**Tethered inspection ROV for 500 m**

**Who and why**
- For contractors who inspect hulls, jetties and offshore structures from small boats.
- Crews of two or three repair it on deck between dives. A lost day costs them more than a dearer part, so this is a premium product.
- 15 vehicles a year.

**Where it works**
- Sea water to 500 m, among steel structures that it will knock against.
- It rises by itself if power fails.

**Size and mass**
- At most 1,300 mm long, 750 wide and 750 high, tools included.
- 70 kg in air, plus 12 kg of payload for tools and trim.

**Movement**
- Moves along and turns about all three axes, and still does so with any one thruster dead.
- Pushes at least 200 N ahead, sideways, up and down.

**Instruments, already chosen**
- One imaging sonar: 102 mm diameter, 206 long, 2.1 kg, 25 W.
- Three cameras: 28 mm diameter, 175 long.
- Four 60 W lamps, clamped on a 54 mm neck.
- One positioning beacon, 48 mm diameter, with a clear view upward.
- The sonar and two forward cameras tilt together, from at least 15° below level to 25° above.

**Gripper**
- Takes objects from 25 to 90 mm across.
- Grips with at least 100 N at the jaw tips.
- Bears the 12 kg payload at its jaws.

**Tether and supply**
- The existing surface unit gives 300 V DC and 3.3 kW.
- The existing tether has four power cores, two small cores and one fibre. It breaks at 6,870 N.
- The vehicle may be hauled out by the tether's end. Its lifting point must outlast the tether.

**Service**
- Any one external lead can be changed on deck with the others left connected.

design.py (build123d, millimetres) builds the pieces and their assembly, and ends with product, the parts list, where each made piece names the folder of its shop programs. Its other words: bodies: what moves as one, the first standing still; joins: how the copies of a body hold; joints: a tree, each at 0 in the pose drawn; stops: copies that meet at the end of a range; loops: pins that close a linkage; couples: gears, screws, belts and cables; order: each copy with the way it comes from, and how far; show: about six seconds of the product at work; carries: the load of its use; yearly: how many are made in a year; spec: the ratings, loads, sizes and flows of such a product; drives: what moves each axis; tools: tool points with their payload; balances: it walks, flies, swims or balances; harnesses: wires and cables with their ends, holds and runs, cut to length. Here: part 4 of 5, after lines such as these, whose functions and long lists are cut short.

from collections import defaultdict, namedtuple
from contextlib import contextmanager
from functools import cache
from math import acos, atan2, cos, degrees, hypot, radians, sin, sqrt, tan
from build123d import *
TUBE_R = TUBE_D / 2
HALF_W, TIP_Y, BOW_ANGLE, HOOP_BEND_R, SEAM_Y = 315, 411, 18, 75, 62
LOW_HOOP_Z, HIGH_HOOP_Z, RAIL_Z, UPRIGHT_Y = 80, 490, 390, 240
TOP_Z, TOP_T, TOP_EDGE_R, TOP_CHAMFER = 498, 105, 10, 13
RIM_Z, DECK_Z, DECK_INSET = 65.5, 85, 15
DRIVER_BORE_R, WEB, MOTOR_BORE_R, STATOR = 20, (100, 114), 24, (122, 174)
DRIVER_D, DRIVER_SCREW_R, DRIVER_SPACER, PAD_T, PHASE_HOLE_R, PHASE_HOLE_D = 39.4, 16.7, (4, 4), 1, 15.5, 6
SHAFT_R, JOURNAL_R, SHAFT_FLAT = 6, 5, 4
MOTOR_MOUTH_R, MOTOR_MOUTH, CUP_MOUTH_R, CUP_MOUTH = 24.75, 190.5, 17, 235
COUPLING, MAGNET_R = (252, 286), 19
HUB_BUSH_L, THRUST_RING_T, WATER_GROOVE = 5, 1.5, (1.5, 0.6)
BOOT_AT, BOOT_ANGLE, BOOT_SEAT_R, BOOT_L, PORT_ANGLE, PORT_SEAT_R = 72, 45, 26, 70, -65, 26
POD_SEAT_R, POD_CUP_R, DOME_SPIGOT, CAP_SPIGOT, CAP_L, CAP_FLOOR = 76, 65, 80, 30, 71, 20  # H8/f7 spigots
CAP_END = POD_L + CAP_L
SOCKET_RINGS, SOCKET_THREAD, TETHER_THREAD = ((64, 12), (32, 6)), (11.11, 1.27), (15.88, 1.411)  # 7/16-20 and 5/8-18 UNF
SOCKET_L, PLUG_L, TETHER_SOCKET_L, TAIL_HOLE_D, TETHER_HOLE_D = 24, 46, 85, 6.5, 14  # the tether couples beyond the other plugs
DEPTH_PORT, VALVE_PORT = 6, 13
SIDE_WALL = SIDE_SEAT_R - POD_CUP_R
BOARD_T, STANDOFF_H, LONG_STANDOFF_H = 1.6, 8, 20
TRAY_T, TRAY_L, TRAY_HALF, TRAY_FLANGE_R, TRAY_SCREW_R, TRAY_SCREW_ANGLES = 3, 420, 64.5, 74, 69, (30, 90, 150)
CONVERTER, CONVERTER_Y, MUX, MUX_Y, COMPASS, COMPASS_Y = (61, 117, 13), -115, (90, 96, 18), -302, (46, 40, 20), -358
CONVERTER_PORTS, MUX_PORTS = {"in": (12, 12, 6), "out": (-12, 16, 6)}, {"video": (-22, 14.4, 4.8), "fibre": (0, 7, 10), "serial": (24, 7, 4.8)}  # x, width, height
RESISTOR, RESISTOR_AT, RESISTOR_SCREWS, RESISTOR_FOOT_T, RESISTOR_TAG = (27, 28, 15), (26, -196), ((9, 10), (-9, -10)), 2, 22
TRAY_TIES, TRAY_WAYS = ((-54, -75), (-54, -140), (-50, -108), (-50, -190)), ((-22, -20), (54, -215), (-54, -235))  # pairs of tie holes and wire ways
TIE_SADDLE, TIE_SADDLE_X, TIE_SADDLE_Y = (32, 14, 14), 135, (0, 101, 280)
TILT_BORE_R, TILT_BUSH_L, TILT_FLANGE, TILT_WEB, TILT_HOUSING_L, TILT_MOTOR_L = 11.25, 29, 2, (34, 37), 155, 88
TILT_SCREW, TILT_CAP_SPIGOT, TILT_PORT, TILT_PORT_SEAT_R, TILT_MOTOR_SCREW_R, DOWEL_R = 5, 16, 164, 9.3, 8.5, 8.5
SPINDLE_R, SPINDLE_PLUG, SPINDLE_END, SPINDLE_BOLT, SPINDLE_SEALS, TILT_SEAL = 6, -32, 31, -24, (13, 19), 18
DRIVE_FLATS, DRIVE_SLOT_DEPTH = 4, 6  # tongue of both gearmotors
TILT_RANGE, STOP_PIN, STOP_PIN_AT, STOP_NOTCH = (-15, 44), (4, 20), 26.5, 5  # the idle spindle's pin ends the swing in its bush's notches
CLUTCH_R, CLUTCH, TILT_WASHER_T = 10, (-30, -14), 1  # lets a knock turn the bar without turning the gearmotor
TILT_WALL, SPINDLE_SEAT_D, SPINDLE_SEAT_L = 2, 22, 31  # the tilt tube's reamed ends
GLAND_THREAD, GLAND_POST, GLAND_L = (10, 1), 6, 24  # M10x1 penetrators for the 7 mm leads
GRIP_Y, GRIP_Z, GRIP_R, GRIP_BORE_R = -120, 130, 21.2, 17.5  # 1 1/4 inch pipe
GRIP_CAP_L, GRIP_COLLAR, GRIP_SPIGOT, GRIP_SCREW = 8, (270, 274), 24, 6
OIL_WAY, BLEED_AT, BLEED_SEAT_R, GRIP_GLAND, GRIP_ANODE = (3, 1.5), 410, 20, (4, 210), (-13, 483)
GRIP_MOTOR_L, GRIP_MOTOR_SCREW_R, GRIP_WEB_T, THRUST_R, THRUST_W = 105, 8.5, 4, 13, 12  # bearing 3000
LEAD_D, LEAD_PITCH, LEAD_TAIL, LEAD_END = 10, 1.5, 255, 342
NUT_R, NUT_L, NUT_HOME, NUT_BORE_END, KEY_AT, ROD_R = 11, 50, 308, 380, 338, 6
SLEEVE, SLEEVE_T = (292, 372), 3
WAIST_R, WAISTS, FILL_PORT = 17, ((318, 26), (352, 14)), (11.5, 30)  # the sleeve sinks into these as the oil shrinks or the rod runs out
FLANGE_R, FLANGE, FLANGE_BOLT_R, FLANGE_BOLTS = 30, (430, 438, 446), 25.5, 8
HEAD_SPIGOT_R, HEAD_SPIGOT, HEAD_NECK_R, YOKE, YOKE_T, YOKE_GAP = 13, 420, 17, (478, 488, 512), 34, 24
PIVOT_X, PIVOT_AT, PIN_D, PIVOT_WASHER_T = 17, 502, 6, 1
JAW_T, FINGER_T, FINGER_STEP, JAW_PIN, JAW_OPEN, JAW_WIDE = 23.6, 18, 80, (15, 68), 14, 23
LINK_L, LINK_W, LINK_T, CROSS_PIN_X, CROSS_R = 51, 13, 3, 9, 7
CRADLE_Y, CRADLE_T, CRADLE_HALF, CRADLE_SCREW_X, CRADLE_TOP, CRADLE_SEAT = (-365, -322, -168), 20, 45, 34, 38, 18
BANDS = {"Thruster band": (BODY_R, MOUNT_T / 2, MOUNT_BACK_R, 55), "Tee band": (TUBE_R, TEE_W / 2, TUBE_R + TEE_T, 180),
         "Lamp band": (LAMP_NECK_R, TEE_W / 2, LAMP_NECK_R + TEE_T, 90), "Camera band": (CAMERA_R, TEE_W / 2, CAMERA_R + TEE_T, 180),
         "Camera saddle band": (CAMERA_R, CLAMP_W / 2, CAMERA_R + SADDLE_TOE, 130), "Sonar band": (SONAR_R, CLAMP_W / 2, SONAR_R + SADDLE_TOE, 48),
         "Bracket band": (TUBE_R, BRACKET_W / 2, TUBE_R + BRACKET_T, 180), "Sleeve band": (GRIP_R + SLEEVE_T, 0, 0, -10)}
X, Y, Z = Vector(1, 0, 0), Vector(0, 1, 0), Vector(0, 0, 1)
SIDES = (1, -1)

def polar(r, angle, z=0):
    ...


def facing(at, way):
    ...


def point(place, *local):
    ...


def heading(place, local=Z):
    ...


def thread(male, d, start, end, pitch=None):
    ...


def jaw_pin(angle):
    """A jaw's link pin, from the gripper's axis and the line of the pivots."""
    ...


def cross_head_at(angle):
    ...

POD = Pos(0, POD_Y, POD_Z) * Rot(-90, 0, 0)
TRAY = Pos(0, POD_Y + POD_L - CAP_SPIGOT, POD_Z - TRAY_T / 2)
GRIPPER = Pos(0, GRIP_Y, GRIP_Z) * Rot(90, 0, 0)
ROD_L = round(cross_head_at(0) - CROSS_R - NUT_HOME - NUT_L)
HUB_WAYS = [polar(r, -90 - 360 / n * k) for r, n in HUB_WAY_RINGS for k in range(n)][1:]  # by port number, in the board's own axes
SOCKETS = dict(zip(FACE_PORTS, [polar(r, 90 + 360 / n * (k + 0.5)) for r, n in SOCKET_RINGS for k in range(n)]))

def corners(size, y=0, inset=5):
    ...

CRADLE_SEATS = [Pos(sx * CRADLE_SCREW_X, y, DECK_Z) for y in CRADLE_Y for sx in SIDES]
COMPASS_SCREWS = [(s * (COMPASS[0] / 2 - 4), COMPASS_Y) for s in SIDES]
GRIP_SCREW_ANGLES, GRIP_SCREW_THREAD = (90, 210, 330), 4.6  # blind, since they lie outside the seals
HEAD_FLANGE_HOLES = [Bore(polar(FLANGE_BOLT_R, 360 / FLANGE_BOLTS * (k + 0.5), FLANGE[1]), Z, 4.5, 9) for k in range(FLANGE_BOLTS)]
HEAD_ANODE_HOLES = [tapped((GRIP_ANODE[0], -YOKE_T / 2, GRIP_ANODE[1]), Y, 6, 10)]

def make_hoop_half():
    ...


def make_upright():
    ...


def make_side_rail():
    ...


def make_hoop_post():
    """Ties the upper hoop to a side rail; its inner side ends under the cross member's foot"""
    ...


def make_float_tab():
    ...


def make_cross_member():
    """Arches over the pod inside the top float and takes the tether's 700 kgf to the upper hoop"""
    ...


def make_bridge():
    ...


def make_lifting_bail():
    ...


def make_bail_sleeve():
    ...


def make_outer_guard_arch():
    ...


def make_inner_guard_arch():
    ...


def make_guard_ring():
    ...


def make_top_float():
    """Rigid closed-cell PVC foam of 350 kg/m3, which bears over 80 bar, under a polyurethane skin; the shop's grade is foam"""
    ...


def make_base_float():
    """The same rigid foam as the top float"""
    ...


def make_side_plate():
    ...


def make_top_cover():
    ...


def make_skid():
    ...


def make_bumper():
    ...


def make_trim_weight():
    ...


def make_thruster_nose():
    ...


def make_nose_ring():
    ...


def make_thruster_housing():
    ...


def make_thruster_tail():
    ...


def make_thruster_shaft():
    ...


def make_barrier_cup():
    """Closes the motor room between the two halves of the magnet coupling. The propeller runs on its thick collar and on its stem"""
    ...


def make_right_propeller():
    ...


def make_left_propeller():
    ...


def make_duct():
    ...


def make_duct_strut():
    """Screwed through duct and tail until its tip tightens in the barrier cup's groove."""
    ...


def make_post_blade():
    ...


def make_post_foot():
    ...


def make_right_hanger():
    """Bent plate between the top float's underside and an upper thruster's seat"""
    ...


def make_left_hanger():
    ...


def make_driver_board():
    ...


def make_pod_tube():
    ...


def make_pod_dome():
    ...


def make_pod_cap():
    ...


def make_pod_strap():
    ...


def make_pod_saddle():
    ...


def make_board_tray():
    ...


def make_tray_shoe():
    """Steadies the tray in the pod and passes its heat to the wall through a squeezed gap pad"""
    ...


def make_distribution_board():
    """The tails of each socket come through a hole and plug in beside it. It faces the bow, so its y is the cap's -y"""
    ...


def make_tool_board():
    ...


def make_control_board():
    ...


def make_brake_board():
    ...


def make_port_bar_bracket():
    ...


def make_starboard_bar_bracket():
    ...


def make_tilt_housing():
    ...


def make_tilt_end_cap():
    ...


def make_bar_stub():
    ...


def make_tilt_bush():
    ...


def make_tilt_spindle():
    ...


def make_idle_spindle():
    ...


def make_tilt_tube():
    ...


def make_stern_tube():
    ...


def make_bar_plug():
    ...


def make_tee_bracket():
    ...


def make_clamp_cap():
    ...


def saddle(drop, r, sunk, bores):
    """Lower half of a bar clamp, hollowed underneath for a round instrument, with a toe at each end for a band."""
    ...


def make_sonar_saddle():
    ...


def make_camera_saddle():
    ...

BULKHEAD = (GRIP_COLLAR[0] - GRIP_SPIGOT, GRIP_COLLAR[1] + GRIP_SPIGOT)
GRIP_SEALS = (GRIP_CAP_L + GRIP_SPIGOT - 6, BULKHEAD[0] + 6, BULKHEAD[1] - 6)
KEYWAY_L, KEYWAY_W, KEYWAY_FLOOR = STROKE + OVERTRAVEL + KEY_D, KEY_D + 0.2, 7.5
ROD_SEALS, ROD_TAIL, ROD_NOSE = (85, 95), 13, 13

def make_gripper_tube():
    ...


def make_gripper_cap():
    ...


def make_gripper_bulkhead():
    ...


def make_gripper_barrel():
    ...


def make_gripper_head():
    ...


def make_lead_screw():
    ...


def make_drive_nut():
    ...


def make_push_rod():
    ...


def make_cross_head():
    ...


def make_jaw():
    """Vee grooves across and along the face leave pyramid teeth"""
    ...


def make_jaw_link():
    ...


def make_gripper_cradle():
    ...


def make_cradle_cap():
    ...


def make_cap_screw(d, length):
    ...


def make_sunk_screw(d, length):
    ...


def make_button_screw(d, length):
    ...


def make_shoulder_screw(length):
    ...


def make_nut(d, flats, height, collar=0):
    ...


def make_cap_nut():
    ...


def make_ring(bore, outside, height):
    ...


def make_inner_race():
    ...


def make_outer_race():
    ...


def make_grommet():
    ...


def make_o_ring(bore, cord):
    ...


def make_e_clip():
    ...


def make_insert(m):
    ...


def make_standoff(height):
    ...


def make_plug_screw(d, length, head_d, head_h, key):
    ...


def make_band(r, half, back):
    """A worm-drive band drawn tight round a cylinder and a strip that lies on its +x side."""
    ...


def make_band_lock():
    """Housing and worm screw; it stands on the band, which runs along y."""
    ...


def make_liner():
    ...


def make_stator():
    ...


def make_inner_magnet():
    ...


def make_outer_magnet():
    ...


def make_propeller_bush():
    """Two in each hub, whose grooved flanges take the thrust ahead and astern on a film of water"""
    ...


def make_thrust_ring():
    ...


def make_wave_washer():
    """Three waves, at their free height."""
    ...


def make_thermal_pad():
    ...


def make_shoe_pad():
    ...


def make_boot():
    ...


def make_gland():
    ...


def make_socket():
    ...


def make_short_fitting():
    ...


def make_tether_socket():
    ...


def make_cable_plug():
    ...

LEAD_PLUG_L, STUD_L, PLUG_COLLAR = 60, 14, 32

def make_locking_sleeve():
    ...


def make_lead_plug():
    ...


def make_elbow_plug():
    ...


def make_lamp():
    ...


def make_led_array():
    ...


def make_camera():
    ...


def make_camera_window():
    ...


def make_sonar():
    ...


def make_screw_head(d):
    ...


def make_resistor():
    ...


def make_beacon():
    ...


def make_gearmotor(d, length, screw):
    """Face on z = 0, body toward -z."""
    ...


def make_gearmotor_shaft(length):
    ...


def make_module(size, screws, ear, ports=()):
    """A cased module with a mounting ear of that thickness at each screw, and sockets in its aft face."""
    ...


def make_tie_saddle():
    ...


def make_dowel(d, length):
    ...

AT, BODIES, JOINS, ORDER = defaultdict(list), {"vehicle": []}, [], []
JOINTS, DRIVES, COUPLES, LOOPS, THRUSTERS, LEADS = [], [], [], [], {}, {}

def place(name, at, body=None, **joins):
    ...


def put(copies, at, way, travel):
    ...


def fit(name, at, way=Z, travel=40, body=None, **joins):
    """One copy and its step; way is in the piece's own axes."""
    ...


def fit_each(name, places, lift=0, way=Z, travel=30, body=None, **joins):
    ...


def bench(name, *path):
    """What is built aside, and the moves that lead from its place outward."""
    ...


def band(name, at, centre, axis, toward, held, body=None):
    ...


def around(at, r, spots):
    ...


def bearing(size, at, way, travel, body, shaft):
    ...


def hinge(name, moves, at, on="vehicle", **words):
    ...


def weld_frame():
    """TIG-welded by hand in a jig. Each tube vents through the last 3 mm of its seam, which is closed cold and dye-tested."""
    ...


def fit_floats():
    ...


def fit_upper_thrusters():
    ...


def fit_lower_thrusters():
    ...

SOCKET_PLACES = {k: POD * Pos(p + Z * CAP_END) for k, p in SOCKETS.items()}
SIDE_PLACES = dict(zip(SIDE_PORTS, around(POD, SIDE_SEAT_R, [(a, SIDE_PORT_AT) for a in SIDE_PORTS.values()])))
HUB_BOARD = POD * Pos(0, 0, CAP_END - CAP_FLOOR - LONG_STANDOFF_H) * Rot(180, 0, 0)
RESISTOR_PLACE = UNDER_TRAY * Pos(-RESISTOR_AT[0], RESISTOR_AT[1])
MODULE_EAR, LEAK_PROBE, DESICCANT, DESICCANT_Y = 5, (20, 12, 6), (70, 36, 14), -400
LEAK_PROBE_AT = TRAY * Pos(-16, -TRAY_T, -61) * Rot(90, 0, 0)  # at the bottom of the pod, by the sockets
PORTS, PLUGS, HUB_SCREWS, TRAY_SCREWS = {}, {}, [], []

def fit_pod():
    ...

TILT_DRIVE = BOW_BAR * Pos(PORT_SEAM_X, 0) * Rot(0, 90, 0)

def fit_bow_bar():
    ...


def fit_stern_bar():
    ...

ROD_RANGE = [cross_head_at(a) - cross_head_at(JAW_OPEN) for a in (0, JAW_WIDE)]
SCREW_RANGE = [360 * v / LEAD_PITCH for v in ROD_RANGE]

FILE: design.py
def fit_gripper():
    def along(z):
        return GRIPPER * Pos(0, 0, z)

    def ring_of_screws(z):
        fit_each("Sunk screw M3x6", around(GRIPPER, GRIP_R - 0.24, [(a, z) for a in GRIP_SCREW_ANGLES]))

    cradles = [Pos(0, y + CRADLE_T / 2, GRIP_Z) * Rot(90, 0, 0) for y in CRADLE_Y]
    fit_each("Gripper cradle", cradles, way=Y)
    fit_each("Washer M6", CRADLE_SEATS[4:], GRIP_Z - DECK_Z - 0.5)
    fit_each("Cap screw M6x55", CRADLE_SEATS[4:], GRIP_Z - DECK_Z + 1.1, travel=70)
    cross = cross_head_at(JAW_OPEN)
    rod_at = along(cross - CROSS_R - ROD_L)
    with bench("gripper", Z * 40, Y * -400):
        bulkhead = fit("Gripper bulkhead", GRIPPER, None)
        fit("O-ring 32x2", along(GRIP_SEALS[1]), -Z)
        fit("O-ring 32x2", along(GRIP_SEALS[2]))
        face = along(BULKHEAD[0]) * Rot(0, 0, 30)
        motor = put([place("Gripper gearmotor", face), place("Gripper gearmotor shaft", along(BULKHEAD[0]), "lead screw")], face, -Z, 40)
        fit_each("Cap screw M2.5x8", [face * Pos(polar(GRIP_MOTOR_SCREW_R, a)) for a in (0, 120, 240)], GRIP_WEB_T, travel=70)
        with bench("lead screw", Y * -60):
            screw = fit("Lead screw", GRIPPER, None, body="lead screw")
            JOINS.append([bearing(3000, along(BULKHEAD[1] - THRUST_W), Z, 70, "lead screw", screw), bulkhead, "press"])
            fit("Shim", along(BULKHEAD[1]), Z, 60, "lead screw")
            fit("Thin nut M10", along(BULKHEAD[1] + 1), Z, 60, "lead screw")
        barrel = fit("Gripper barrel", GRIPPER, Z, 90)
        ring_of_screws(GRIP_COLLAR[1] + GRIP_SCREW)
        with bench("push rod", Y * -160):
            fit("Push rod", rod_at, None, body="push rod")
            fit_each("O-ring 9.5x1.5", [rod_at * Pos(0, 0, z) for z in ROD_SEALS], travel=120, body="push rod")
            fit("Drive nut", rod_at * Pos(0, 0, -NUT_L), -Z, body="push rod")
        fit("Dowel 6x12", around(GRIPPER, KEYWAY_FLOOR + 0.5, [(90, KEY_AT)])[0], press=barrel)
        tube = fit("Gripper tube", GRIPPER, -Z, 160)
        ring_of_screws(GRIP_COLLAR[0] - GRIP_SCREW)
        sleeve = fit("Compensator sleeve", along(SLEEVE[0]), -Z, 400, press=barrel)  # stretched over it, and sealed by the two bands
        for z in (SLEEVE[0] + 7, SLEEVE[1] - 7):
            band("Sleeve band", GRIPPER, (0, 0, z), -Z, X, [sleeve])
        with bench("gripper cap", Y * 50):
            fit("Gripper cap", GRIPPER, None)
            fit("O-ring 32x2", along(GRIP_SEALS[0]))
        gland_at = GRIPPER * facing(polar(*GRIP_GLAND), -Z)
        LEADS["gripper"] = (fit("Cable gland", gland_at), gland_at * Pos(0, 0, GLAND_L))
        fit("Vacuum plug M5", GRIPPER * facing(polar(*FILL_PORT), -Z))  # the finished gripper is filled with oil here, jaws up
        fit("Vacuum plug M6", around(GRIPPER, BLEED_SEAT_R, [(270, BLEED_AT)])[0])  # and its air leaves here
        ring_of_screws(GRIP_CAP_L + GRIP_SCREW)
        with bench("gripper head", Y * -150):
            fit("Gripper head", GRIPPER, None)
            fit("O-ring 23x2", along(HEAD_SPIGOT + 6), -Z)
        bolts = [GRIPPER * Pos(h.at) for h in HEAD_FLANGE_HOLES]
        fit_each("Button screw M4x25", [at * Rot(180, 0, 0) for at in bolts], FLANGE[1] - FLANGE[0])
        fit_each("Cap nut", bolts, FLANGE[2] - FLANGE[1], travel=10)
        fit("Anode", GRIPPER * facing(HEAD_ANODE_HOLES[0].at, -Y))
        fit("Cross head", along(cross) * Rot(90, 0, 0), Y, body="push rod")
        for side, turn in (("port", 0), ("starboard", 180)):
            flat = GRIPPER * Rot(0, 0, turn) * Rot(90, 0, 0)
            x, z = jaw_pin(JAW_OPEN)
            pivot, knuckle, wrist = flat * Pos(PIVOT_X, PIVOT_AT), flat * Pos(x, PIVOT_AT + z), flat * Pos(CROSS_PIN_X, cross)
            jaw = f"{side} jaw"
            fit("Jaw", pivot * Rot(0, 0, -JAW_OPEN), X, 60, jaw)
            hinge(jaw, jaw, pivot * Rot(180, 0, 0), range=[-JAW_OPEN, JAW_WIDE - JAW_OPEN])
            for k, lift in enumerate((JAW_T / 2 + 0.1, -JAW_T / 2 - 0.1 - LINK_T), 1):
                link = f"{side} link {k}"
                fit("Jaw link", wrist * Pos(0, 0, lift) * Rot(0, 0, degrees(atan2(PIVOT_AT + z - cross, x - CROSS_PIN_X))), Z * (3 - 2 * k), body=link)
                hinge(link, link, wrist * Pos(0, 0, lift), on="push rod")
                LOOPS.append({"between": [link, jaw], "at": list(point(knuckle, 0, 0, lift)), "axis": [0, 0, 1]})
            fit("Pivot washer", Pos(pivot.position + Z * (YOKE_T / 2)))
            for at, grip, washer, body in ((pivot, YOKE_T, PIVOT_WASHER_T, None), (knuckle, 30, 0, jaw), (wrist, 30, 0, "push rod")):
                fit(f"Shoulder screw 6x{grip + washer}", Pos(at.position + Z * (grip / 2 + washer)), Z, 60, body)
                fit("Lock nut M5", facing(at.position - Z * (grip / 2), -Z), body=body)
    fit_each("Cradle cap", cradles[:2], way=Y, travel=50)
    fit_each("Washer M6", CRADLE_SEATS[:4], GRIP_Z - DECK_Z + CRADLE_SEAT)
    fit_each("Cap screw M6x75", CRADLE_SEATS[:4], GRIP_Z - DECK_Z + CRADLE_SEAT + 1.6, travel=100)
    hinge("gripper", "lead screw", GRIPPER * Rot(180, 0, 0), range=SCREW_RANGE)
    JOINTS.append({"name": "gripper rod", "type": "slide", "on": "vehicle", "moves": "push rod", "at": list(rod_at.position), "axis": [0, -1, 0], "range": ROD_RANGE})
    COUPLES.append({"follows": "gripper rod", "drive": "gripper", "ratio": LEAD_PITCH / 360, "between": ["Drive nut-1", screw]})
    # Its bridge's limit of 1.5 A gives 1.65 kN on the rod: 120 N between the shut tips, 260 N from each jaw on a 48 pipe.
    DRIVES.append({"joint": "gripper", "by": motor, "rated": 1.3, "peak": 1.45, "speed": 900})


weld_frame()
fit_floats()
fit_upper_thrusters()
fit_pod()
fit_lower_thrusters()
fit_gripper()
fit_bow_bar()
fit_stern_bar()

# ---------------------------------------------------------------- wiring
# Which lead takes which bulkhead socket, and what lies on its six contacts
PORT_OF = {"upper port aft": 10, "lower port aft": 11, "upper port bow": 12, "lower port bow": 19, "port aft lamp": 9, "port bow lamp": 8, "tilt": 18, "sonar": 17,
           "gripper": 7, "upper starboard aft": 2, "lower starboard aft": 1, "upper starboard bow": 0, "lower starboard bow": 14, "starboard aft lamp": 3,
           "starboard bow lamp": 4, "side camera": 15, "main camera": 16, "stern camera": 5}
LAMPS, CAMERAS = ([name for name in PORT_OF if name.endswith(kind)] for kind in ("lamp", "camera"))
CONTACTS = {**{name: (f"+300V_{k}", "HV_GND", "PE", "+15V", "THR_A", "THR_B") for k, name in enumerate(THRUSTERS, 1)},
            **{name: (f"LAMP{k}_P", f"LAMP{k}_N", "PE") for k, name in enumerate(LAMPS, 1)},
            **{name: ("+24V_AUX", "GND", "PE", f"VIDEO{k}", "GND") for k, name in enumerate(CAMERAS, 1)},
            "sonar": ("+24V_AUX", "GND", "ETH_TP", "ETH_TN", "ETH_RP", "ETH_RN"),
            "tilt": ("TILT_1", "TILT_2", "+5V", "GND", "ENC_A", "ENC_B"),
            "gripper": ("GRIP_1", "GRIP_2")}
TAILS = {**{k: CONTACTS[name] for name, k in PORT_OF.items()}, DEPTH_PORT: ("+24V_AUX", "GND", "BUS_A", "BUS_B")}
TETHER_PLUG = ("+300V", "HV_GND", "PE") * 2
# The middle of the header on the distribution board that takes each socket's tails
TAIL_HEADERS = {0: (-10.5, -53), 1: (-29, -34), 2: (-47.6, -22.3), 3: (-48, 22.5), 4: (-33, 42.5), 5: (-17, 37), 6: (-12, 54), 7: (11.5, 54), 8: (33, 42.5), 9: (48, 22.5),
                10: (47.6, -22.3), 11: (29, -34), 12: (10.5, -53), 14: (-33, -14), 15: (-39, 13), 16: (0, 31), 17: (16, 37.5), 18: (39, 13), 19: (33, -14)}
TETHER_HEADER = (0, -17)
CABLE_KINDS = {**{name: ("blue 6x0.5 screened PUR robot cable 600 V with a twisted pair for the bus", 8) for name in THRUSTERS},
               **{name: ("blue 3x0.5 PUR robot cable", 7) for name in LAMPS},
               **{name: ("blue PUR robot camera cable, 75 ohm coax and 3x0.5", 6) for name in CAMERAS},
               "sonar": ("blue PUR robot Ethernet cable, two screened Cat5e pairs and 2x0.5", 7),
               "tilt": ("blue 6x0.5 screened PUR robot cable", 7), "gripper": ("blue 2x0.5 PUR robot cable", 7)}
# The plugs inside the pod and the thrusters, pin by pin
TOOL_PLUG = (*[f"LAMP{k}_P" for k in range(1, 5)], "+24V_AUX", "TILT_1", "GRIP_1", *[f"LAMP{k}_N" for k in range(1, 5)], "GND", "TILT_2", "GRIP_2")
THRUSTER_BUS_PLUG = ("+15V", "HV_GND", "THR_A", "THR_B")
SENSOR_PLUG = ("+5V", "GND", "ENC_A", "ENC_B", "BUS_A", "BUS_B")
VIDEO_PLUG = ("VIDEO1", "GND", "VIDEO2", "GND", "VIDEO3", "GND", "ETH_TP", "ETH_TN", "ETH_RP", "ETH_RN")
LINK_PLUG = ("+24V_CTL", "GND", "BUS_A", "BUS_B", "RUN")
MUX_PLUG, ATTITUDE_PLUG, LEAK_PLUG = ("+24V_CTL", "GND", "MUX_TX", "MUX_RX"), ("+5V", "GND", "IMU_TX", "IMU_RX"), ("LEAK", "GND")
RAIL_PLUG, FEED_PLUG, BRAKE_LEADS, SUPPLY_PLUG = ("+300V_LINK", "HV_GND"), ("+300V_DC", "HV_GND"), ("+300V_LINK", "BRAKE"), ("GND", "+24V")
PHASES, HALL_PLUG = ("U", "V", "W"), ("+3V3", "HV_GND", "HALL_U", "HALL_V", "HALL_W")
# The 5 V plugs of the sensor loom (distribution board) and the attitude lead (control board) are too wide for the 24 V header beside each; their last ways stay empty
KEYED_WAYS = 7

# Rails: 300 V 11.5 A from the tether, by a 4 A fuse to each thruster's driver board and 6.3 A to the brake board; the control board caps their sum at 3.3 kW.
#   The brake board holds the rail's 440 uF, switches 47 ohms (2.5 kW) across it above 345 V, and feeds the converter by a 3.15 A fuse.
#   Each driver board measures the rail and eases its braking above 360 V.
#   24 V 25 A from the converter to the tool board: four lamp dimmers (4 A fuses), bridges for tilt and gripper, 2 A for cameras, sonar and
#   depth sensor, 1 A for the control board and multiplexer. The control board makes 5 V 3 A (attitude sensor, tilt encoder), 3.3 V,
#   and an isolated 15 V 0.4 A, of which each driver board takes 30 mA.
# Signals: each thruster's Hall sensors go to its driver board, and the driver boards hang on the isolated bus THR; depth sensor and tool board
#   on BUS; tilt encoder, attitude sensor and leak probe go to the control board; video, sonar and commands share the fibre.
# Earth: the tether's two small cores reach the distribution board's earth plane, and from there the pod's cap by four standoffs and
#   each thruster by its own core and its penetrator's steel body. The 300 V floats, and the surface unit watches its insulation.
# Stop: the button on the surface unit, which is left out with the tether, cuts the 300 V. Without commands, or with the controller in reset, RUN falls:
#   that switches off the 15 V of all thruster gates, and gates off the inputs of the tilt and gripper bridges.
HARNESSES = []
COLOURS = ("red", "black", "white", "green", "orange", "blue", "yellow", "brown", "grey", "violet")


def harness(name, ends, runs, **words):
    HARNESSES.append({"name": name, "ends": ends, "runs": runs, **words})


def end(copy, by, at, out, row=None, **words):
    return {"on": copy, "by": by, "at": list(at), "out": list(out), **({"row": list(row)} if row else {}), **words}


def header(board, ref, **words):
    return {"board": board if "-" in board else f"{board} board-1", "ref": ref, **words}


def tie(copy, at, along):
    return {"tie": copy, "at": list(at), "along": list(along)}


def colour(net, pin):
    return "green-yellow" if net == "PE" else "black" if "GND" in net else "red" if net[:3] in ("+30", "+24") else COLOURS[2 + (pin + 5) % 8]


def amps(net):
    return next((a for start, a in (("+300V", 2.5), ("LAMP", 2.5), ("GRIP", 1.5), ("+24V_", 1), ("TILT", 0.3)) if net.startswith(start)), 0.1)


def wires(nets, a, b, size, current=None):
    return [[net, f"{a}.{k}", f"{b}.{k}", f"{size} {colour(net, k)}", current or amps(nets[0] if "GND" in net else net)] for k, net in enumerate(nets, 1)]


def wire_thruster(name):
    at, stator, board, boot, boot_at = THRUSTERS[name]
    at = at * Rot(0, 0, BOOT_ANGLE)

    def p(*local):
        return list(point(at, *local))

    inward, forward, across = heading(at, -X), heading(at, -Z), heading(at, Y)
    harness(f"{name} thruster supply", {"boot": end(boot, "lead", p(DRIVER_BORE_R, 0, BOOT_AT + 2), inward, across, pitch=2), "pads": header(board, "J1", out=list(forward))},
            [["boot", 75, p(9, -3, 66), p(2, -5, 54), p(-8, -6, 58), p(-12, -7, 76), "pads"]], wires=wires(("+300V", "HV_GND"), "boot", "pads", "AWG20 PTFE"), after=boot)
    harness(f"{name} thruster bus", {"boot": end(boot, "lead", p(DRIVER_BORE_R, 0, BOOT_AT - 2), inward, across, pitch=2), "pads": header(board, "J2", out=list(forward))},
            [["boot", 75, p(10, 2, 62), p(4, 5, 54), p(0, 9, 64), p(10, 9, 80), "pads"]], wires=wires(("+15V", "THR_A", "THR_B"), "boot", "pads", "AWG24 PTFE"), after=boot)
    harness(f"{name} motor leads", {"stator": end(stator, "lead", p(PHASE_HOLE_R + 0.3, 0, STATOR[0]), forward, across, pitch=0.6), "pads": header(board, "J3", out=list(forward)),
                                    "hall": header(board, "J4", fitted_in_place=True)},
            [["stator", 32.5, "fork"], ["fork", 75, p(9, 1, 78), p(0, 1, 64), p(-7, 2, 60), p(-12, 3, 72), "pads"], ["fork", 60, p(10, -4, 79), p(2, -11, 70), p(6, -9, 80), "hall"]],
            holds={"fork": {"at": p(PHASE_HOLE_R, 0, 90), "along": list(forward)}}, after=boot,
            wires=[*wires(PHASES, "stator", "pads", "AWG22 PTFE", 2.5),
                   *[[net, f"stator.{k + 3}", f"hall.{k}", f"AWG30 {colour(net, k)}", 0.02] for k, net in enumerate(HALL_PLUG, 1)]])


def wire_tails():
    """Each fitting's tails get their housing once they are through the board, so that one socket can be changed alone."""
    def tails(name, copy, root, ref, spot, plug, cores, rise):
        reach, under = (plug - spot).length, [point(root, 0, 0, -4), point(HUB_BOARD, *(spot - Z * 4))]
        way = [*under, *[point(HUB_BOARD, *p) for p in (spot + Z * BOARD_T, spot + Z * rise, (spot + plug) / 2 + Z * (rise + reach / 2))]]
        ends = {"a": end(copy, "lead", root.position, heading(root, -Z), heading(root, X), pitch=0.7), "b": header("Distribution", ref, fitted_in_place=True, keyed=f"label {ref}")}
        harness(f"{name} tails", ends, [["a", round((under[1] - under[0]).length + rise + 1.6 * reach + 14), *map(list, way), "b"]], wires=cores, after=HUB_SCREWS[-1])

    for name, k in {**PORT_OF, "depth sensor": DEPTH_PORT}.items():
        size = "AWG22 PTFE" if name in (*THRUSTERS, *LAMPS, "gripper") else "AWG26 PTFE"
        root = SOCKET_PLACES[k] * Pos(0, 0, -CAP_FLOOR) if k in SOCKETS else SIDE_PLACES[k] * Pos(0, 0, -SIDE_WALL)
        tails(name, PORTS[k], root, f"J{10 + k}", HUB_WAYS[k], Vector(TAIL_HEADERS[k]), wires(TAILS[k], "a", "b", size), 22 if name in THRUSTERS else 15)
    tails("tether", "Tether socket-1", POD * Pos(0, 0, CAP_END - CAP_FLOOR), "J1", Vector(0, -2), Vector(TETHER_HEADER), wires(TETHER_PLUG, "a", "b", "AWG16 PTFE", 5.8), 28)

def wire_pod():
    def p(*local):
        return list(point(TRAY, *local))

    def socket(copy, by, size, y, port, **words):
        return end(copy, by, p(port[0], y + size[1] / 2, -size[2] / 2), Y, X, **words)

    def converter(port):
        return socket("Power converter-1", "ferrule", CONVERTER, CONVERTER_Y, CONVERTER_PORTS[port], pitch=CONVERTER_PORTS[port][1] / 2)

    def mux(port, by, **words):
        return socket("Fibre multiplexer-1", by, MUX, MUX_Y, MUX_PORTS[port], **words)

    def lead(name, a, b, way, nets, size, current=None, cover=None, **words):
        harness(name, {"a": a, "b": b}, [{"via": ["a", *way, "b"], **({"cover": cover} if cover else {})}], wires=wires(nets, "a", "b", size, current), after=last, **words)

    last = TRAY_SCREWS[-1]
    over, under, beside = ({f"t{k}": tie("Board tray-1", p(x + shift, y, z), -Y) for k, (x, y) in enumerate(spots, 1)}
                            for spots, shift, z in ((TRAY_TIES[:2], 0, TRAY_T + 2.2), (TRAY_TIES[2:], 0, -2.4), (TRAY_TIES[2:], 3.2, -1.2)))
    lead("rail lead", header("Distribution", "J2", keyed="red label"), header("Brake", "J1", keyed="red label"), [165, p(-14, 10, -32), p(-18, -60, -52)], RAIL_PLUG, "AWG20 PTFE")
    lead("converter feed", header("Brake", "J2", keyed="white label"), converter("in"), [115, p(14, -75, -52), p(12, -36, -30)], FEED_PLUG, "AWG20 PTFE")
    tags = {f"tag {k}": end("Brake resistor-1", "solder", point(RESISTOR_PLACE, s * (RESISTOR_TAG - 2), 0, RESISTOR[2] / 2 + 1.2), -Z) for k, s in enumerate(SIDES, 1)}
    harness("brake resistor leads", {"pads": header("Brake", "J3", out=list(-Z)), **tags}, [["pads", 44, "fork"], *[["fork", 42, tag] for tag in tags]],
            holds={"fork": {"at": p(RESISTOR_AT[0], RESISTOR_AT[1] + 16, -36), "along": list(-Y)}}, after=last,
            wires=[[net, f"pads.{k}", f"tag {k}.1", f"AWG20 PTFE {colour(net, k)}", 0.7] for k, net in enumerate(BRAKE_LEADS, 1)])
    lead("converter output", header("Tool", "J1"), converter("out"), [155, p(-24, -36, 60), p(*TRAY_WAYS[0], 2), p(-16, -24, -16)], SUPPLY_PLUG, "AWG14 silicone", 16)
    lead("tool loom", header("Distribution", "J3"), header("Tool", "J2"), [130, p(8, 0, 32), p(18, -30, 50)], TOOL_PLUG, "AWG20", cover="ties")
    lead("video loom", header("Distribution", "J6"), mux("video", "JST GH 10"), [200, p(-30, 22, 8), p(-36, 0, -26), "t1", 83, "t2", 75], VIDEO_PLUG, "AWG28", cover="twisted", holds=under)
    lead("board link", header("Tool", "J3"), header("Control", "J1"), [70, p(24, -142, 38)], LINK_PLUG, "AWG26", 0.7)
    # This 24 V lead is too short to reach the attitude sensor's socket.
    lead("multiplexer lead", header("Control", "J4", keyed="blue label"), mux("serial", "JST GH 4", keyed="blue label"), [105, p(47, -223, 32), p(*TRAY_WAYS[1], 2), p(40, -225, -14)], MUX_PLUG, "AWG26", 0.4)
    lead("attitude lead", header("Control", "J5", keyed="orange label"), end("Attitude sensor-1", "JST GH 4", p(0, COMPASS_Y + COMPASS[1] / 2, TRAY_T + COMPASS[2] / 2), Y, X, keyed="orange label"),
         [108, p(14, -266, 32)], ATTITUDE_PLUG, "AWG26")
    lead("leak probe lead", header("Control", "J6"), end("Leak probe-1", "lead", point(LEAK_PROBE_AT, 0, 0, LEAK_PROBE[2]), -Y, X, pitch=2),
         [115, p(-44, -242, 32), p(*TRAY_WAYS[2], 2), p(-49, -222, -9), "t2", 83, "t1", 130, p(-30, -55, -48)], LEAK_PLUG, "AWG28", holds=beside)
    harness("signal loom", {"bus": header("Distribution", "J4"), "sensors": header("Distribution", "J5"), "bus port": header("Control", "J2"), "sensor port": header("Control", "J3")},
            [["bus", 175, p(4, 18, -14), p(-25, 8, 10), "t1", 66, "t2", 70, p(-46, -168, 32), "bus port"], ["sensors", 175, p(10, 15, 10), p(-45, -20, 12), "t1"], ["t2", 95, p(-45, -158, 24), p(-15, -163, 36), "sensor port"]],
            holds=over, wires=wires(THRUSTER_BUS_PLUG, "bus", "bus port", "AWG26") + wires(SENSOR_PLUG, "sensors", "sensor port", "AWG26"), after=last)
    harness("fibre", {"a": end("Tether socket-1", "lead", point(HUB_BOARD, 0, 4, -LONG_STANDOFF_H), -Y), "b": mux("fibre", "LC")},
            [["a", 317, p(0, 55, 5), p(0, 0, -19), p(0, -80, -16), p(0, -170, -16), "b"]], cables=[{"kind": "yellow single-mode fibre", "d": 0.9, "from": "a", "to": "b"}], after=last)


def wire_gearmotors():
    """The leads are threaded through the caps and then soldered to their penetrators."""
    coil = [*[polar(7.5, 90 * k, TILT_WEB[1] + TILT_MOTOR_L + 6 + k) for k in range(5)], Z * (TILT_PORT - 20), Z * (TILT_PORT - 6)]
    harness("tilt motor leads", {"a": end("Tilt gearmotor-1", "lead", point(TILT_DRIVE, 0, 0, TILT_WEB[1] + TILT_MOTOR_L), X, Z, pitch=0.8),
                                 "b": end(LEADS["tilt"][0], "solder", point(TILT_DRIVE, 0, TILT_PORT_SEAT_R - GLAND_POST, TILT_PORT), -Y, Z, pitch=0.6)},
            [["a", 92, *[list(point(TILT_DRIVE, *p)) for p in coil], "b"]], wires=wires(CONTACTS["tilt"], "a", "b", "AWG30"), after="@tilt end cap")
    harness("gripper motor leads", {"a": end("Gripper gearmotor-1", "lead", point(GRIPPER, 0, 0, BULKHEAD[0] - GRIP_MOTOR_L), Y, X, pitch=2),
                                    "b": end(LEADS["gripper"][0], "solder", point(GRIPPER, *polar(*GRIP_GLAND, GLAND_POST)), -Y, X, pitch=1.5)},
            [["a", 190, *[list(point(GRIPPER, *polar(12, 90 * k, 48 + 11 * k))) for k in range(7, -1, -1)], "b"]],
            wires=wires(CONTACTS["gripper"], "a", "b", "AWG20 PTFE"), after="@gripper cap")


def wire_side(side, sx):
    """The blue leads of one side, from their units along the frame and under the top float to the pod's cap."""
    def p(x, y, z):
        return [sx * x, y, z]

    def saddle(k, drop, shift=0):
        return tie(f"Tie saddle-{k + 1 + 3 * (sx < 0)}", p(TIE_SADDLE_X + shift, TIE_SADDLE_Y[k], TOP_Z - TIE_SADDLE[2] - drop), Y)

    n, inside = 1 + (sx < 0), HALF_W - TUBE_R
    names = [name for name in PORT_OF if side in name] + (["tilt", "sonar", "gripper"] if sx > 0 else CAMERAS)
    rail = 9 if sx > 0 else 7.7  # half the thickness of the bundle on the side rail
    holds = {**{f"bow {k}": tie(f"Upright-{n}", p(inside - 5, -UPRIGHT_Y, z), Z) for k, z in enumerate((153, 188, 267, 369), 1)},
             **{f"aft {k}": tie(f"Upright-{n + 2}", p(HALF_W - 14, UPRIGHT_Y - 10.5, z), Z) for k, z in enumerate((190, 277), 1)},
             "aft 3": tie(f"Upright-{n + 2}", p(inside - 5, UPRIGHT_Y, 373), Z),
             **{f"rail {k}": tie(f"Side rail-{n}", p(inside - rail, y, RAIL_Z), Y) for k, y in enumerate((-91, -15), 1)},
             "hoop": tie("Hoop half-4", p(HALF_W, 124, HIGH_HOOP_Z - TUBE_R - 4.5), -Y),  # from here the lead turns in past the hoop's posts
             **{f"coil {k}": saddle(0, 4.3, shift) for k, shift in enumerate((11, 0, -11), 1)}, "trunk": saddle(1, 14), "fan": saddle(2, 14, 11)}

    def taut(*spots):
        gaps = [round((Vector(holds[a]["at"]) - Vector(holds[b]["at"])).length + 0.2, 1) for a, b in zip(spots, spots[1:])]
        return [spots[0], *[v for step in zip(gaps, spots[1:]) for v in step]]

    runs = [[f"lower {side} bow", 175, p(250, -320, 101), p(285, -285, 101), *taut("bow 1", "bow 2", "bow 3", "bow 4"), 345, p(290, -215, 420), p(200, -110, 450),
             p(150, -45, 472), "coil 1", 315, p(144, 58, 440), p(141, 0, 398), p(138, -58, 440), "coil 2", 300, p(133, 55, 445), p(130, 0, 406), p(127, -55, 445),
             "coil 3", 105, "trunk"],
            [f"lower {side} aft", 195, p(314, 205, 105), p(296, 228, 120), *taut("aft 1", "aft 2", "aft 3"), 180, p(302, 215, 440), p(315, 160, 466),
             "hoop", 285, p(272, 43, 470), p(222, 23, 468), p(170, 35, 466), "trunk"],
            [f"upper {side} bow", 138, p(280, -160, 372), *taut("rail 1", "rail 2")],
            [f"{side} bow lamp", 165, "rail 1"],
            [f"upper {side} aft", 460, p(272, 150, 340), p(245, 95, 312), p(205, 35, 330), p(180, 5, 390), p(155, 40, 445), "trunk"],
            [f"{side} aft lamp", 310, p(225, 130, 420), p(215, 65, 455), p(170, 45, 462), "trunk"],
            {"via": ["rail 2", 245, p(250, 32, 412), p(170, 50, 450), *taut("trunk", "fan")], "cover": "ties"}]
    if sx > 0:
        holds["deck"] = tie("Hoop half-2", p(HALF_W - 11.6, 121, LOW_HOOP_Z + 11.6), Y)
        holds.update({f"climb {k}": tie("Upright-3", p(inside - 4.5, UPRIGHT_Y + 2, z), Z) for k, z in enumerate((178, 265), 1)})
        holds["rail 3"] = tie("Side rail-1", p(inside - 3.5, 165, RAIL_Z), -Y)
        runs += [["tilt", 175, "rail 1"], ["sonar", 335, p(190, -185, 280), p(265, -175, 320), "rail 1"],
                 ["gripper", 445, p(50, -35, 105), p(200, -10, 90), p(285, 50, 90), "deck", 195, p(283, 190, 92), p(284, 240, 120), *taut("climb 1", "climb 2"),
                  178, p(286, 224, 358), "rail 3", 310, p(275, 80, 412), p(215, 45, 438), p(160, 50, 458), "trunk"]]
    else:
        runs += [["side camera", 510, p(160, -20, 335), p(160, 25, 410), "trunk"], ["main camera", 535, p(85, -30, 325), p(100, 20, 410), "trunk"],
                 ["stern camera", 210, p(98, 55, 390), p(112, 55, 445), "trunk"]]
    ends, cables = {}, []
    for name in names:
        plug = point(SOCKET_PLACES[PORT_OF[name]], 0, 0, SOCKET_L + PLUG_L)
        ends[name] = end(LEADS[name][0], "mould", LEADS[name][1].position, heading(LEADS[name][1]))
        ends[f"{name} plug"] = end(PLUGS[PORT_OF[name]], "mould", plug, Y)
        across = Vector(holds["fan"]["at"]) - plug
        runs.append(["fan", 5 * round(0.33 * across.length + 2), list(plug + across / 2 + Y * (0.45 * across.length + 5)), f"{name} plug"])
        cores = [[net, str(k), str(k), colour(net, k), amps(CONTACTS[name][0] if k == 2 else net)] for k, net in enumerate(CONTACTS[name], 1)]
        cables.append({"kind": CABLE_KINDS[name][0], "d": CABLE_KINDS[name][1], "from": f"{name} plug", "to": name, "cores": cores})
    harness(f"{side} leads", ends, runs, holds=holds, cables=cables)


for thruster in THRUSTERS:
    wire_thruster(thruster)
wire_tails()
wire_pod()
wire_gearmotors()
wire_side("port", 1)
wire_side("starboard", -1)

# ---------------------------------------------------------------- parts list
# Turned steel pieces and bent rods are of cold-drawn 316 with a yield of 500 MPa; the shop has one grade of 316
STEEL, ALLOY, SHEET_ALLOY, ACETAL, BRONZE = "stainless steel 316", "aluminium 6061-T6", "aluminium 5052-H32", "acetal (POM)", "phosphor bronze"
POLISHED, ANODISED, BLACK, RUBBER = "polished stainless steel", "#18181b anodised", "black plastic", "black rubber"
YELLOW, PALE, RED, GREEN = "#e6c419 paint", "#dfe4ee paint", "#7a1822 plastic", "green plastic"
LAMP, CAMERA = "subsea LED lamp 24 V 60 W, 1000 m", "subsea colour camera 24 V 3 W, 1000 m"
SONAR_UNIT = "dual-frequency imaging sonar 24 V 25 W, Ethernet, 1000 m"
THRUSTER_MOTOR = "frameless brushless motor 48 x 52, 300 V 750 W, 3600 rpm"
TILT_MOTOR = "DC gear motor 22 mm 24 V 6 W, 1300:1, with encoder and self-locking stage"
GRIP_MOTOR = "DC gear motor 28 mm 24 V 50 W, 53:1, for running in oil"
MAGNET_COUPLING = "permanent magnet coupling 38 x 34, 2.4 N m, encapsulated neodymium on steel, inner and outer rotor"
THRUST_BEARING = "double-row angular contact ball bearing 3000, 10 x 26 x 12, open"
BAND_CLIP = "worm-drive band clip 9 mm, A4, band cut to length, with lock"
SLEEVE_THREAD = thread(False, 15.5, -12, 0, 1.5)
LOCK_THREAD = thread(False, 15.5, 0, STUD_L, 1.5)
SOCKET_POST, TETHER_POST = (thread(True, d, 0, -CAP_FLOOR, pitch) for d, pitch in (SOCKET_THREAD, TETHER_THREAD))
SIDE_POST = thread(True, SOCKET_THREAD[0], 0, -SIDE_WALL, SOCKET_THREAD[1])
SOCKET_THREADS = [SOCKET_POST, thread(True, 15.5, SOCKET_L - 12, SOCKET_L, 1.5)]


def made(folder, material, finish, cut_threads=()):
    return {"folder": folder, "material": material, "finish": finish, **({"threads": cut_threads} if cut_threads else {})}


def unit(name, finish, grams, own_threads=(), **words):
    return {"bought": name, "finish": finish, "grams": grams, **({"threads": own_threads} if own_threads else {}), **words}


def standard(name, material=STEEL):
    return {"bought": name, "material": material, "finish": RUBBER if "rubber" in material else material}


def stud_thread(z, x=0, y=0):
    return [thread(True, 15.5, (x, y, z), (x, y, z + STUD_L), 1.5)]


def motor_threads(d):
    return [thread(False, d, polar(TILT_MOTOR_SCREW_R, a), polar(TILT_MOTOR_SCREW_R, a, -5)) for a in (0, 120, 240)]


def propellers(lower, upper):
    return {name: lower if name.startswith("lower") else upper for name in THRUSTERS}


if __name__ == "__main__":
    assembly = Compound(children=[
        *[at * make_hoop_half() for at in AT["Hoop half"]],  # Hoop half
        *[at * make_upright() for at in AT["Upright"]],  # Upright
        *[at * make_side_rail() for at in AT["Side rail"]],  # Side rail
        *[at * make_hoop_post() for at in AT["Hoop post"]],  # Hoop post
        *[at * make_cross_member() for at in AT["Cross member"]],  # Cross member
        *[at * make_bridge() for at in AT["Bridge"]],  # Bridge
        *[at * make_float_tab() for at in AT["Float tab"]],  # Float tab
        *[at * make_lifting_bail() for at in AT["Lifting bail"]],  # Lifting bail
        *[at * make_bail_sleeve() for at in AT["Bail sleeve"]],  # Bail sleeve
        *[at * make_guard_ring() for at in AT["Guard ring"]],  # Guard ring
        *[at * make_inner_guard_arch() for at in AT["Inner guard arch"]],  # Inner guard arch
        *[at * make_outer_guard_arch() for at in AT["Outer guard arch"]],  # Outer guard arch
        *[at * make_top_float() for at in AT["Top float"]],  # Top float
        *[at * make_base_float() for at in AT["Base float"]],  # Base float
        *[at * make_side_plate() for at in AT["Side plate"]],  # Side plate
        *[at * make_top_cover() for at in AT["Top cover"]],  # Top cover
        *[at * make_skid() for at in AT["Skid"]],  # Skid
        *[at * make_bumper() for at in AT["Bumper"]],  # Bumper
        *[at * make_trim_weight() for at in AT["Trim weight"]],  # Trim weight
        *[at * make_thruster_nose() for at in AT["Thruster nose"]],  # Thruster nose
        *[at * make_nose_ring() for at in AT["Nose ring"]],  # Nose ring
        *[at * make_thruster_housing() for at in AT["Thruster housing"]],  # Thruster housing
        *[at * make_thruster_tail() for at in AT["Thruster tail"]],  # Thruster tail
        *[at * make_thruster_shaft() for at in AT["Thruster shaft"]],  # Thruster shaft
        *[at * make_barrier_cup() for at in AT["Barrier cup"]],  # Barrier cup
        *[at * make_right_propeller() for at in AT["Right propeller"]],  # Right propeller
        *[at * make_left_propeller() for at in AT["Left propeller"]],  # Left propeller
        *[at * make_duct() for at in AT["Duct"]],  # Duct
        *[at * make_duct_strut() for at in AT["Duct strut"]],  # Duct strut
        *[at * make_post_blade() for at in AT["Post blade"]],  # Post blade
        *[at * make_post_foot() for at in AT["Post foot"]],  # Post foot
        *[at * make_right_hanger() for at in AT["Right hanger"]],  # Right hanger
        *[at * make_left_hanger() for at in AT["Left hanger"]],  # Left hanger
        *[at * make_driver_board() for at in AT["Driver board"]],  # Driver board
        *[at * make_pod_tube() for at in AT["Pod tube"]],  # Pod tube
        *[at * make_pod_dome() for at in AT["Pod dome"]],  # Pod dome
        *[at * make_pod_cap() for at in AT["Pod cap"]],  # Pod cap
        *[at * make_pod_strap() for at in AT["Pod strap"]],  # Pod strap
        *[at * make_pod_saddle() for at in AT["Pod saddle"]],  # Pod saddle
        *[at * make_board_tray() for at in AT["Board tray"]],  # Board tray
        *[at * make_tray_shoe() for at in AT["Tray shoe"]],  # Tray shoe
        *[at * make_distribution_board() for at in AT["Distribution board"]],  # Distribution board
        *[at * make_tool_board() for at in AT["Tool board"]],  # Tool board
        *[at * make_control_board() for at in AT["Control board"]],  # Control board
        *[at * make_brake_board() for at in AT["Brake board"]],  # Brake board
        *[at * make_port_bar_bracket() for at in AT["Port bar bracket"]],  # Port bar bracket
        *[at * make_starboard_bar_bracket() for at in AT["Starboard bar bracket"]],  # Starboard bar bracket
        *[at * make_tilt_housing() for at in AT["Tilt housing"]],  # Tilt housing
        *[at * make_tilt_end_cap() for at in AT["Tilt end cap"]],  # Tilt end cap
        *[at * make_bar_stub() for at in AT["Bar stub"]],  # Bar stub
        *[at * make_tilt_bush() for at in AT["Tilt bush"]],  # Tilt bush
        *[at * make_tilt_spindle() for at in AT["Tilt spindle"]],  # Tilt spindle
        *[at * make_idle_spindle() for at in AT["Idle spindle"]],  # Idle spindle
        *[at * make_tilt_tube() for at in AT["Tilt tube"]],  # Tilt tube
        *[at * make_stern_tube() for at in AT["Stern tube"]],  # Stern tube
        *[at * make_bar_plug() for at in AT["Bar plug"]],  # Bar plug
        *[at * make_tee_bracket() for at in AT["Tee bracket"]],  # Tee bracket
        *[at * make_clamp_cap() for at in AT["Clamp cap"]],  # Clamp cap
        *[at * make_sonar_saddle() for at in AT["Sonar saddle"]],  # Sonar saddle
        *[at * make_camera_saddle() for at in AT["Camera saddle"]],  # Camera saddle
        *[at * make_gripper_tube() for at in AT["Gripper tube"]],  # Gripper tube
        *[at * make_gripper_cap() for at in AT["Gripper cap"]],  # Gripper cap
        *[at * make_gripper_bulkhead() for at in AT["Gripper bulkhead"]],  # Gripper bulkhead
        *[at * make_gripper_barrel() for at in AT["Gripper barrel"]],  # Gripper barrel
        *[at * make_gripper_head() for at in AT["Gripper head"]],  # Gripper head
        *[at * make_lead_screw() for at in AT["Lead screw"]],  # Lead screw
        *[at * make_drive_nut() for at in AT["Drive nut"]],  # Drive nut
        *[at * make_push_rod() for at in AT["Push rod"]],  # Push rod
        *[at * make_cross_head() for at in AT["Cross head"]],  # Cross head
        *[at * make_jaw() for at in AT["Jaw"]],  # Jaw
        *[at * make_jaw_link() for at in AT["Jaw link"]],  # Jaw link
        *[at * make_gripper_cradle() for at in AT["Gripper cradle"]],  # Gripper cradle
        *[at * make_cradle_cap() for at in AT["Cradle cap"]],  # Cradle cap
        *[at * make_stator() for at in AT["Thruster stator"]],  # Thruster stator
        *[at * make_ring(2 * SHAFT_R + 0.04, 27, 40) for at in AT["Thruster rotor"]],  # Thruster rotor
        *[at * make_inner_magnet() for at in AT["Inner coupling magnet"]],  # Inner coupling magnet
        *[at * make_outer_magnet() for at in AT["Outer coupling magnet"]],  # Outer coupling magnet
        *[at * make_propeller_bush() for at in AT["Propeller bush"]],  # Propeller bush
        *[at * make_ring(2 * CUP_MOUTH_R + 0.05, 2 * MAGNET_R, HUB_BUSH_L) for at in AT["Hub bush"]],  # Hub bush
        *[at * make_thrust_ring() for at in AT["Thrust ring"]],  # Thrust ring
        *[at * make_wave_washer() for at in AT["Wave washer"]],  # Wave washer
        *[at * make_thermal_pad() for at in AT["Thermal pad"]],  # Thermal pad
        *[at * make_ring(2.7, *DRIVER_SPACER) for at in AT["Board spacer"]],  # Board spacer
        *[at * make_shoe_pad() for at in AT["Shoe pad"]],  # Shoe pad
        *[at * make_grommet() for at in AT["Grommet"]],  # Grommet
        *[at * make_boot() for at in AT["Cable boot"]],  # Cable boot
        *[at * make_plug_screw(8, 10, 10, 16, 2.5) for at in AT["Relief valve"]],  # Relief valve
        *[at * make_plug_screw(6, 6, 12, 2.6, 4) for at in AT["Vacuum plug M6"]],  # Vacuum plug M6
        *[at * make_plug_screw(5, 8, 9, 8, 3) for at in AT["Vacuum plug M5"]],  # Vacuum plug M5
        *[at * make_plug_screw(6, 8, 22, 10, 5) for at in AT["Anode"]],  # Anode
        *[at * make_plug_screw(5, 8, 11, 2.6, 3) for at in AT["Deck plug"]],  # Deck plug
        *[at * make_insert(5) for at in AT["Float insert M5"]],  # Float insert M5
        *[at * make_insert(6) for at in AT["Float insert M6"]],  # Float insert M6
        *[at * make_socket() for at in AT["Bulkhead socket"]],  # Bulkhead socket
        *[at * make_socket() for at in AT["Thruster socket"]],  # Thruster socket
        *[at * make_short_fitting() for at in AT["Depth sensor"]],  # Depth sensor
        *[at * make_short_fitting() for at in AT["Pod relief valve"]],  # Pod relief valve
        *[at * make_tether_socket() for at in AT["Tether socket"]],  # Tether socket
        *[at * make_cable_plug() for at in AT["Cable plug"]],  # Cable plug
        *[at * make_cable_plug() for at in AT["Thruster plug"]],  # Thruster plug
        *[at * make_lead_plug() for at in AT["Lead plug"]],  # Lead plug
        *[at * make_locking_sleeve() for at in AT["Locking sleeve"]],  # Locking sleeve
        *[at * make_elbow_plug() for at in AT["Elbow plug"]],  # Elbow plug
        *[at * make_gland() for at in AT["Cable gland"]],  # Cable gland
        *[at * make_module(CONVERTER, tuple(corners(CONVERTER)), MODULE_EAR, tuple(CONVERTER_PORTS.values())) for at in AT["Power converter"]],  # Power converter
        *[at * make_resistor() for at in AT["Brake resistor"]],  # Brake resistor
        *[at * make_module(MUX, tuple(corners(MUX)), MODULE_EAR, tuple(MUX_PORTS.values())) for at in AT["Fibre multiplexer"]],  # Fibre multiplexer
        *[at * make_module(COMPASS, tuple((x, 0) for x, _ in COMPASS_SCREWS), MODULE_EAR) for at in AT["Attitude sensor"]],  # Attitude sensor
        *[at * make_module(LEAK_PROBE, (), 0) for at in AT["Leak probe"]],  # Leak probe
        *[at * make_module(DESICCANT, (), 0) for at in AT["Desiccant pack"]],  # Desiccant pack
        *[at * make_lamp() for at in AT["Lamp"]],  # Lamp
        *[at * make_led_array() for at in AT["Lamp LED array"]],  # Lamp LED array
        *[at * make_screw_head(3) for at in AT["Lamp screw"]],  # Lamp screw
        *[at * make_camera() for at in AT["Camera"]],  # Camera
        *[at * make_camera_window() for at in AT["Camera window"]],  # Camera window
        *[at * make_sonar() for at in AT["Sonar"]],  # Sonar
        *[at * make_screw_head(4) for at in AT["Sonar screw"]],  # Sonar screw
        *[at * make_beacon() for at in AT["Beacon"]],  # Beacon
        *[at * make_gearmotor(22, TILT_MOTOR_L, 2) for at in AT["Tilt gearmotor"]],  # Tilt gearmotor
        *[at * make_gearmotor_shaft(TILT_WEB[1] - SPINDLE_END + DRIVE_SLOT_DEPTH - 0.2) for at in AT["Tilt gearmotor shaft"]],  # Tilt gearmotor shaft
        *[at * make_ring(2 * CLUTCH_R, SPINDLE_SEAT_D, CLUTCH[1] - CLUTCH[0]) for at in AT["Tolerance ring"]],  # Tolerance ring
        *[at * make_ring(2 * SPINDLE_R + 0.2, 18, TILT_WASHER_T) for at in AT["Tilt thrust washer"]],  # Tilt thrust washer
        *[at * make_gearmotor(28, GRIP_MOTOR_L, 2.5) for at in AT["Gripper gearmotor"]],  # Gripper gearmotor
        *[at * make_gearmotor_shaft(LEAD_TAIL - BULKHEAD[0] + DRIVE_SLOT_DEPTH - 0.2) for at in AT["Gripper gearmotor shaft"]],  # Gripper gearmotor shaft
        *[at * make_ring(2 * GRIP_R, 2 * (GRIP_R + SLEEVE_T), SLEEVE[1] - SLEEVE[0]) for at in AT["Compensator sleeve"]],  # Compensator sleeve
        *[at * make_band(*BANDS["Thruster band"][:3]) for at in AT["Thruster band"]],  # Thruster band
        *[at * make_band(*BANDS["Tee band"][:3]) for at in AT["Tee band"]],  # Tee band
        *[at * make_band(*BANDS["Bracket band"][:3]) for at in AT["Bracket band"]],  # Bracket band
        *[at * make_band(*BANDS["Lamp band"][:3]) for at in AT["Lamp band"]],  # Lamp band
        *[at * make_band(*BANDS["Camera band"][:3]) for at in AT["Camera band"]],  # Camera band
        *[at * make_band(*BANDS["Camera saddle band"][:3]) for at in AT["Camera saddle band"]],  # Camera saddle band
        *[at * make_band(*BANDS["Sonar band"][:3]) for at in AT["Sonar band"]],  # Sonar band
        *[at * make_band(*BANDS["Sleeve band"][:3]) for at in AT["Sleeve band"]],  # Sleeve band
        *[at * make_band_lock() for at in AT["Band lock"]],  # Band lock
        *[at * make_tie_saddle() for at in AT["Tie saddle"]],  # Tie saddle
        *[at * make_liner() for at in AT["Saddle liner"]],  # Saddle liner
        *[at * make_standoff(STANDOFF_H) for at in AT["Standoff"]],  # Standoff
        *[at * make_standoff(LONG_STANDOFF_H) for at in AT["Long standoff"]],  # Long standoff
        *[at * make_cap_nut() for at in AT["Cap nut"]],  # Cap nut
        *[at * make_ring(10.1, 14, 1) for at in AT["Shim"]],  # Shim
        *[at * make_ring(PIN_D + 0.1, 12, PIVOT_WASHER_T) for at in AT["Pivot washer"]],  # Pivot washer
        *[at * make_shoulder_screw(30) for at in AT["Shoulder screw 6x30"]],  # Shoulder screw 6x30
        *[at * make_shoulder_screw(35) for at in AT["Shoulder screw 6x35"]],  # Shoulder screw 6x35
        *[at * make_inner_race() for at in AT["Bearing 6900 inner ring"]],  # Bearing 6900 inner ring
        *[at * make_outer_race() for at in AT["Bearing 6900 outer ring"]],  # Bearing 6900 outer ring
        *[at * make_ring(LEAD_D, 15.1, THRUST_W) for at in AT["Bearing 3000 inner ring"]],  # Bearing 3000 inner ring
        *[at * make_ring(15.7, 2 * THRUST_R, THRUST_W) for at in AT["Bearing 3000 outer ring"]],  # Bearing 3000 outer ring
        *[at * make_o_ring(9.5, 1.5) for at in AT["O-ring 9.5x1.5"]],  # O-ring 9.5x1.5
        *[at * make_o_ring(20, 1.5) for at in AT["O-ring 20x1.5"]],  # O-ring 20x1.5
        *[at * make_o_ring(23, 2) for at in AT["O-ring 23x2"]],  # O-ring 23x2
        *[at * make_o_ring(29, 2) for at in AT["O-ring 29x2"]],  # O-ring 29x2
        *[at * make_o_ring(32, 2) for at in AT["O-ring 32x2"]],  # O-ring 32x2
        *[at * make_o_ring(37, 2) for at in AT["O-ring 37x2"]],  # O-ring 37x2
        *[at * make_o_ring(45, 2) for at in AT["O-ring 45x2"]],  # O-ring 45x2
        *[at * make_o_ring(147, 3) for at in AT["O-ring 147x3"]],  # O-ring 147x3
        *[at * make_e_clip() for at in AT["Propeller clip"]],  # Propeller clip
        *[at * make_dowel(3, 10) for at in AT["Dowel 3x10"]],  # Dowel 3x10
        *[at * make_dowel(*STOP_PIN) for at in AT["Dowel 4x20"]],  # Dowel 4x20
        *[at * make_dowel(6, 12) for at in AT["Dowel 6x12"]],  # Dowel 6x12
        *[at * make_dowel(6, 32) for at in AT["Dowel 6x32"]],  # Dowel 6x32
        *[at * make_ring(6.4, 12, 1.6) for at in AT["Washer M6"]],  # Washer M6
        *[at * make_ring(13, 24, 2.5) for at in AT["Washer M12"]],  # Washer M12
        *[at * make_nut(10, 16, 5) for at in AT["Thin nut M10"]],  # Thin nut M10
        *[at * make_nut(12, 18, 6) for at in AT["Thin nut M12"]],  # Thin nut M12

        *[at * make_nut(12, 18, 10.8, 3.6) for at in AT["Lock nut M12"]],  # Lock nut M12
        *[at * make_nut(5, 8, 4.7, 1.5) for at in AT["Lock nut M5"]],  # Lock nut M5
        *[at * make_nut(4, 7, 3.2, 1.8) for at in AT["Lock nut M4"]],  # Lock nut M4
        *[at * make_button_screw(3, 5) for at in AT["Button screw M3x5"]],  # Button screw M3x5
        *[at * make_button_screw(4, 25) for at in AT["Button screw M4x25"]],  # Button screw M4x25
        *[at * make_button_screw(4, 30) for at in AT["Button screw M4x30"]],  # Button screw M4x30
        *[at * make_button_screw(5, 12) for at in AT["Button screw M5x12"]],  # Button screw M5x12
        *[at * make_cap_screw(2, 6) for at in AT["Cap screw M2x6"]],  # Cap screw M2x6
        *[at * make_cap_screw(2.5, 8) for at in AT["Cap screw M2.5x8"]],  # Cap screw M2.5x8
        *[at * make_cap_screw(2.5, 12) for at in AT["Cap screw M2.5x12"]],  # Cap screw M2.5x12
        *[at * make_cap_screw(3, 6) for at in AT["Cap screw M3x6"]],  # Cap screw M3x6
        *[at * make_cap_screw(3, 8) for at in AT["Cap screw M3x8"]],  # Cap screw M3x8
        *[at * make_cap_screw(3, 10) for at in AT["Cap screw M3x10"]],  # Cap screw M3x10
        *[at * make_cap_screw(3, 20) for at in AT["Cap screw M3x20"]],  # Cap screw M3x20
        *[at * make_cap_screw(4, 12) for at in AT["Cap screw M4x12"]],  # Cap screw M4x12
        *[at * make_cap_screw(5, 20) for at in AT["Cap screw M5x20"]],  # Cap screw M5x20
        *[at * make_cap_screw(6, 12) for at in AT["Cap screw M6x12"]],  # Cap screw M6x12
        *[at * make_cap_screw(6, 16) for at in AT["Cap screw M6x16"]],  # Cap screw M6x16
        *[at * make_cap_screw(6, 20) for at in AT["Cap screw M6x20"]],  # Cap screw M6x20
        *[at * make_cap_screw(6, 55) for at in AT["Cap screw M6x55"]],  # Cap screw M6x55
        *[at * make_cap_screw(6, 75) for at in AT["Cap screw M6x75"]],  # Cap screw M6x75
        *[at * make_sunk_screw(3, 6) for at in AT["Sunk screw M3x6"]],  # Sunk screw M3x6
        *[at * make_sunk_screw(3, 10) for at in AT["Sunk screw M3x10"]],  # Sunk screw M3x10
        *[at * make_sunk_screw(5, 16) for at in AT["Sunk screw M5x16"]],  # Sunk screw M5x16
        *[at * make_sunk_screw(5, 20) for at in AT["Sunk screw M5x20"]],  # Sunk screw M5x20
    ])

product = {
    "name": "Eight-thruster inspection ROV, 500 m",
    "yearly": 15,
    "pieces": {
        "Hoop half": made("hoop_half", STEEL, POLISHED),
        "Upright": made("upright", STEEL, POLISHED),
        "Side rail": made("side_rail", STEEL, POLISHED),
        "Hoop post": made("hoop_post", STEEL, POLISHED),
        "Cross member": made("cross_member", STEEL, POLISHED),
        "Bridge": made("bridge", STEEL, POLISHED),
        "Float tab": made("float_tab", STEEL, POLISHED),
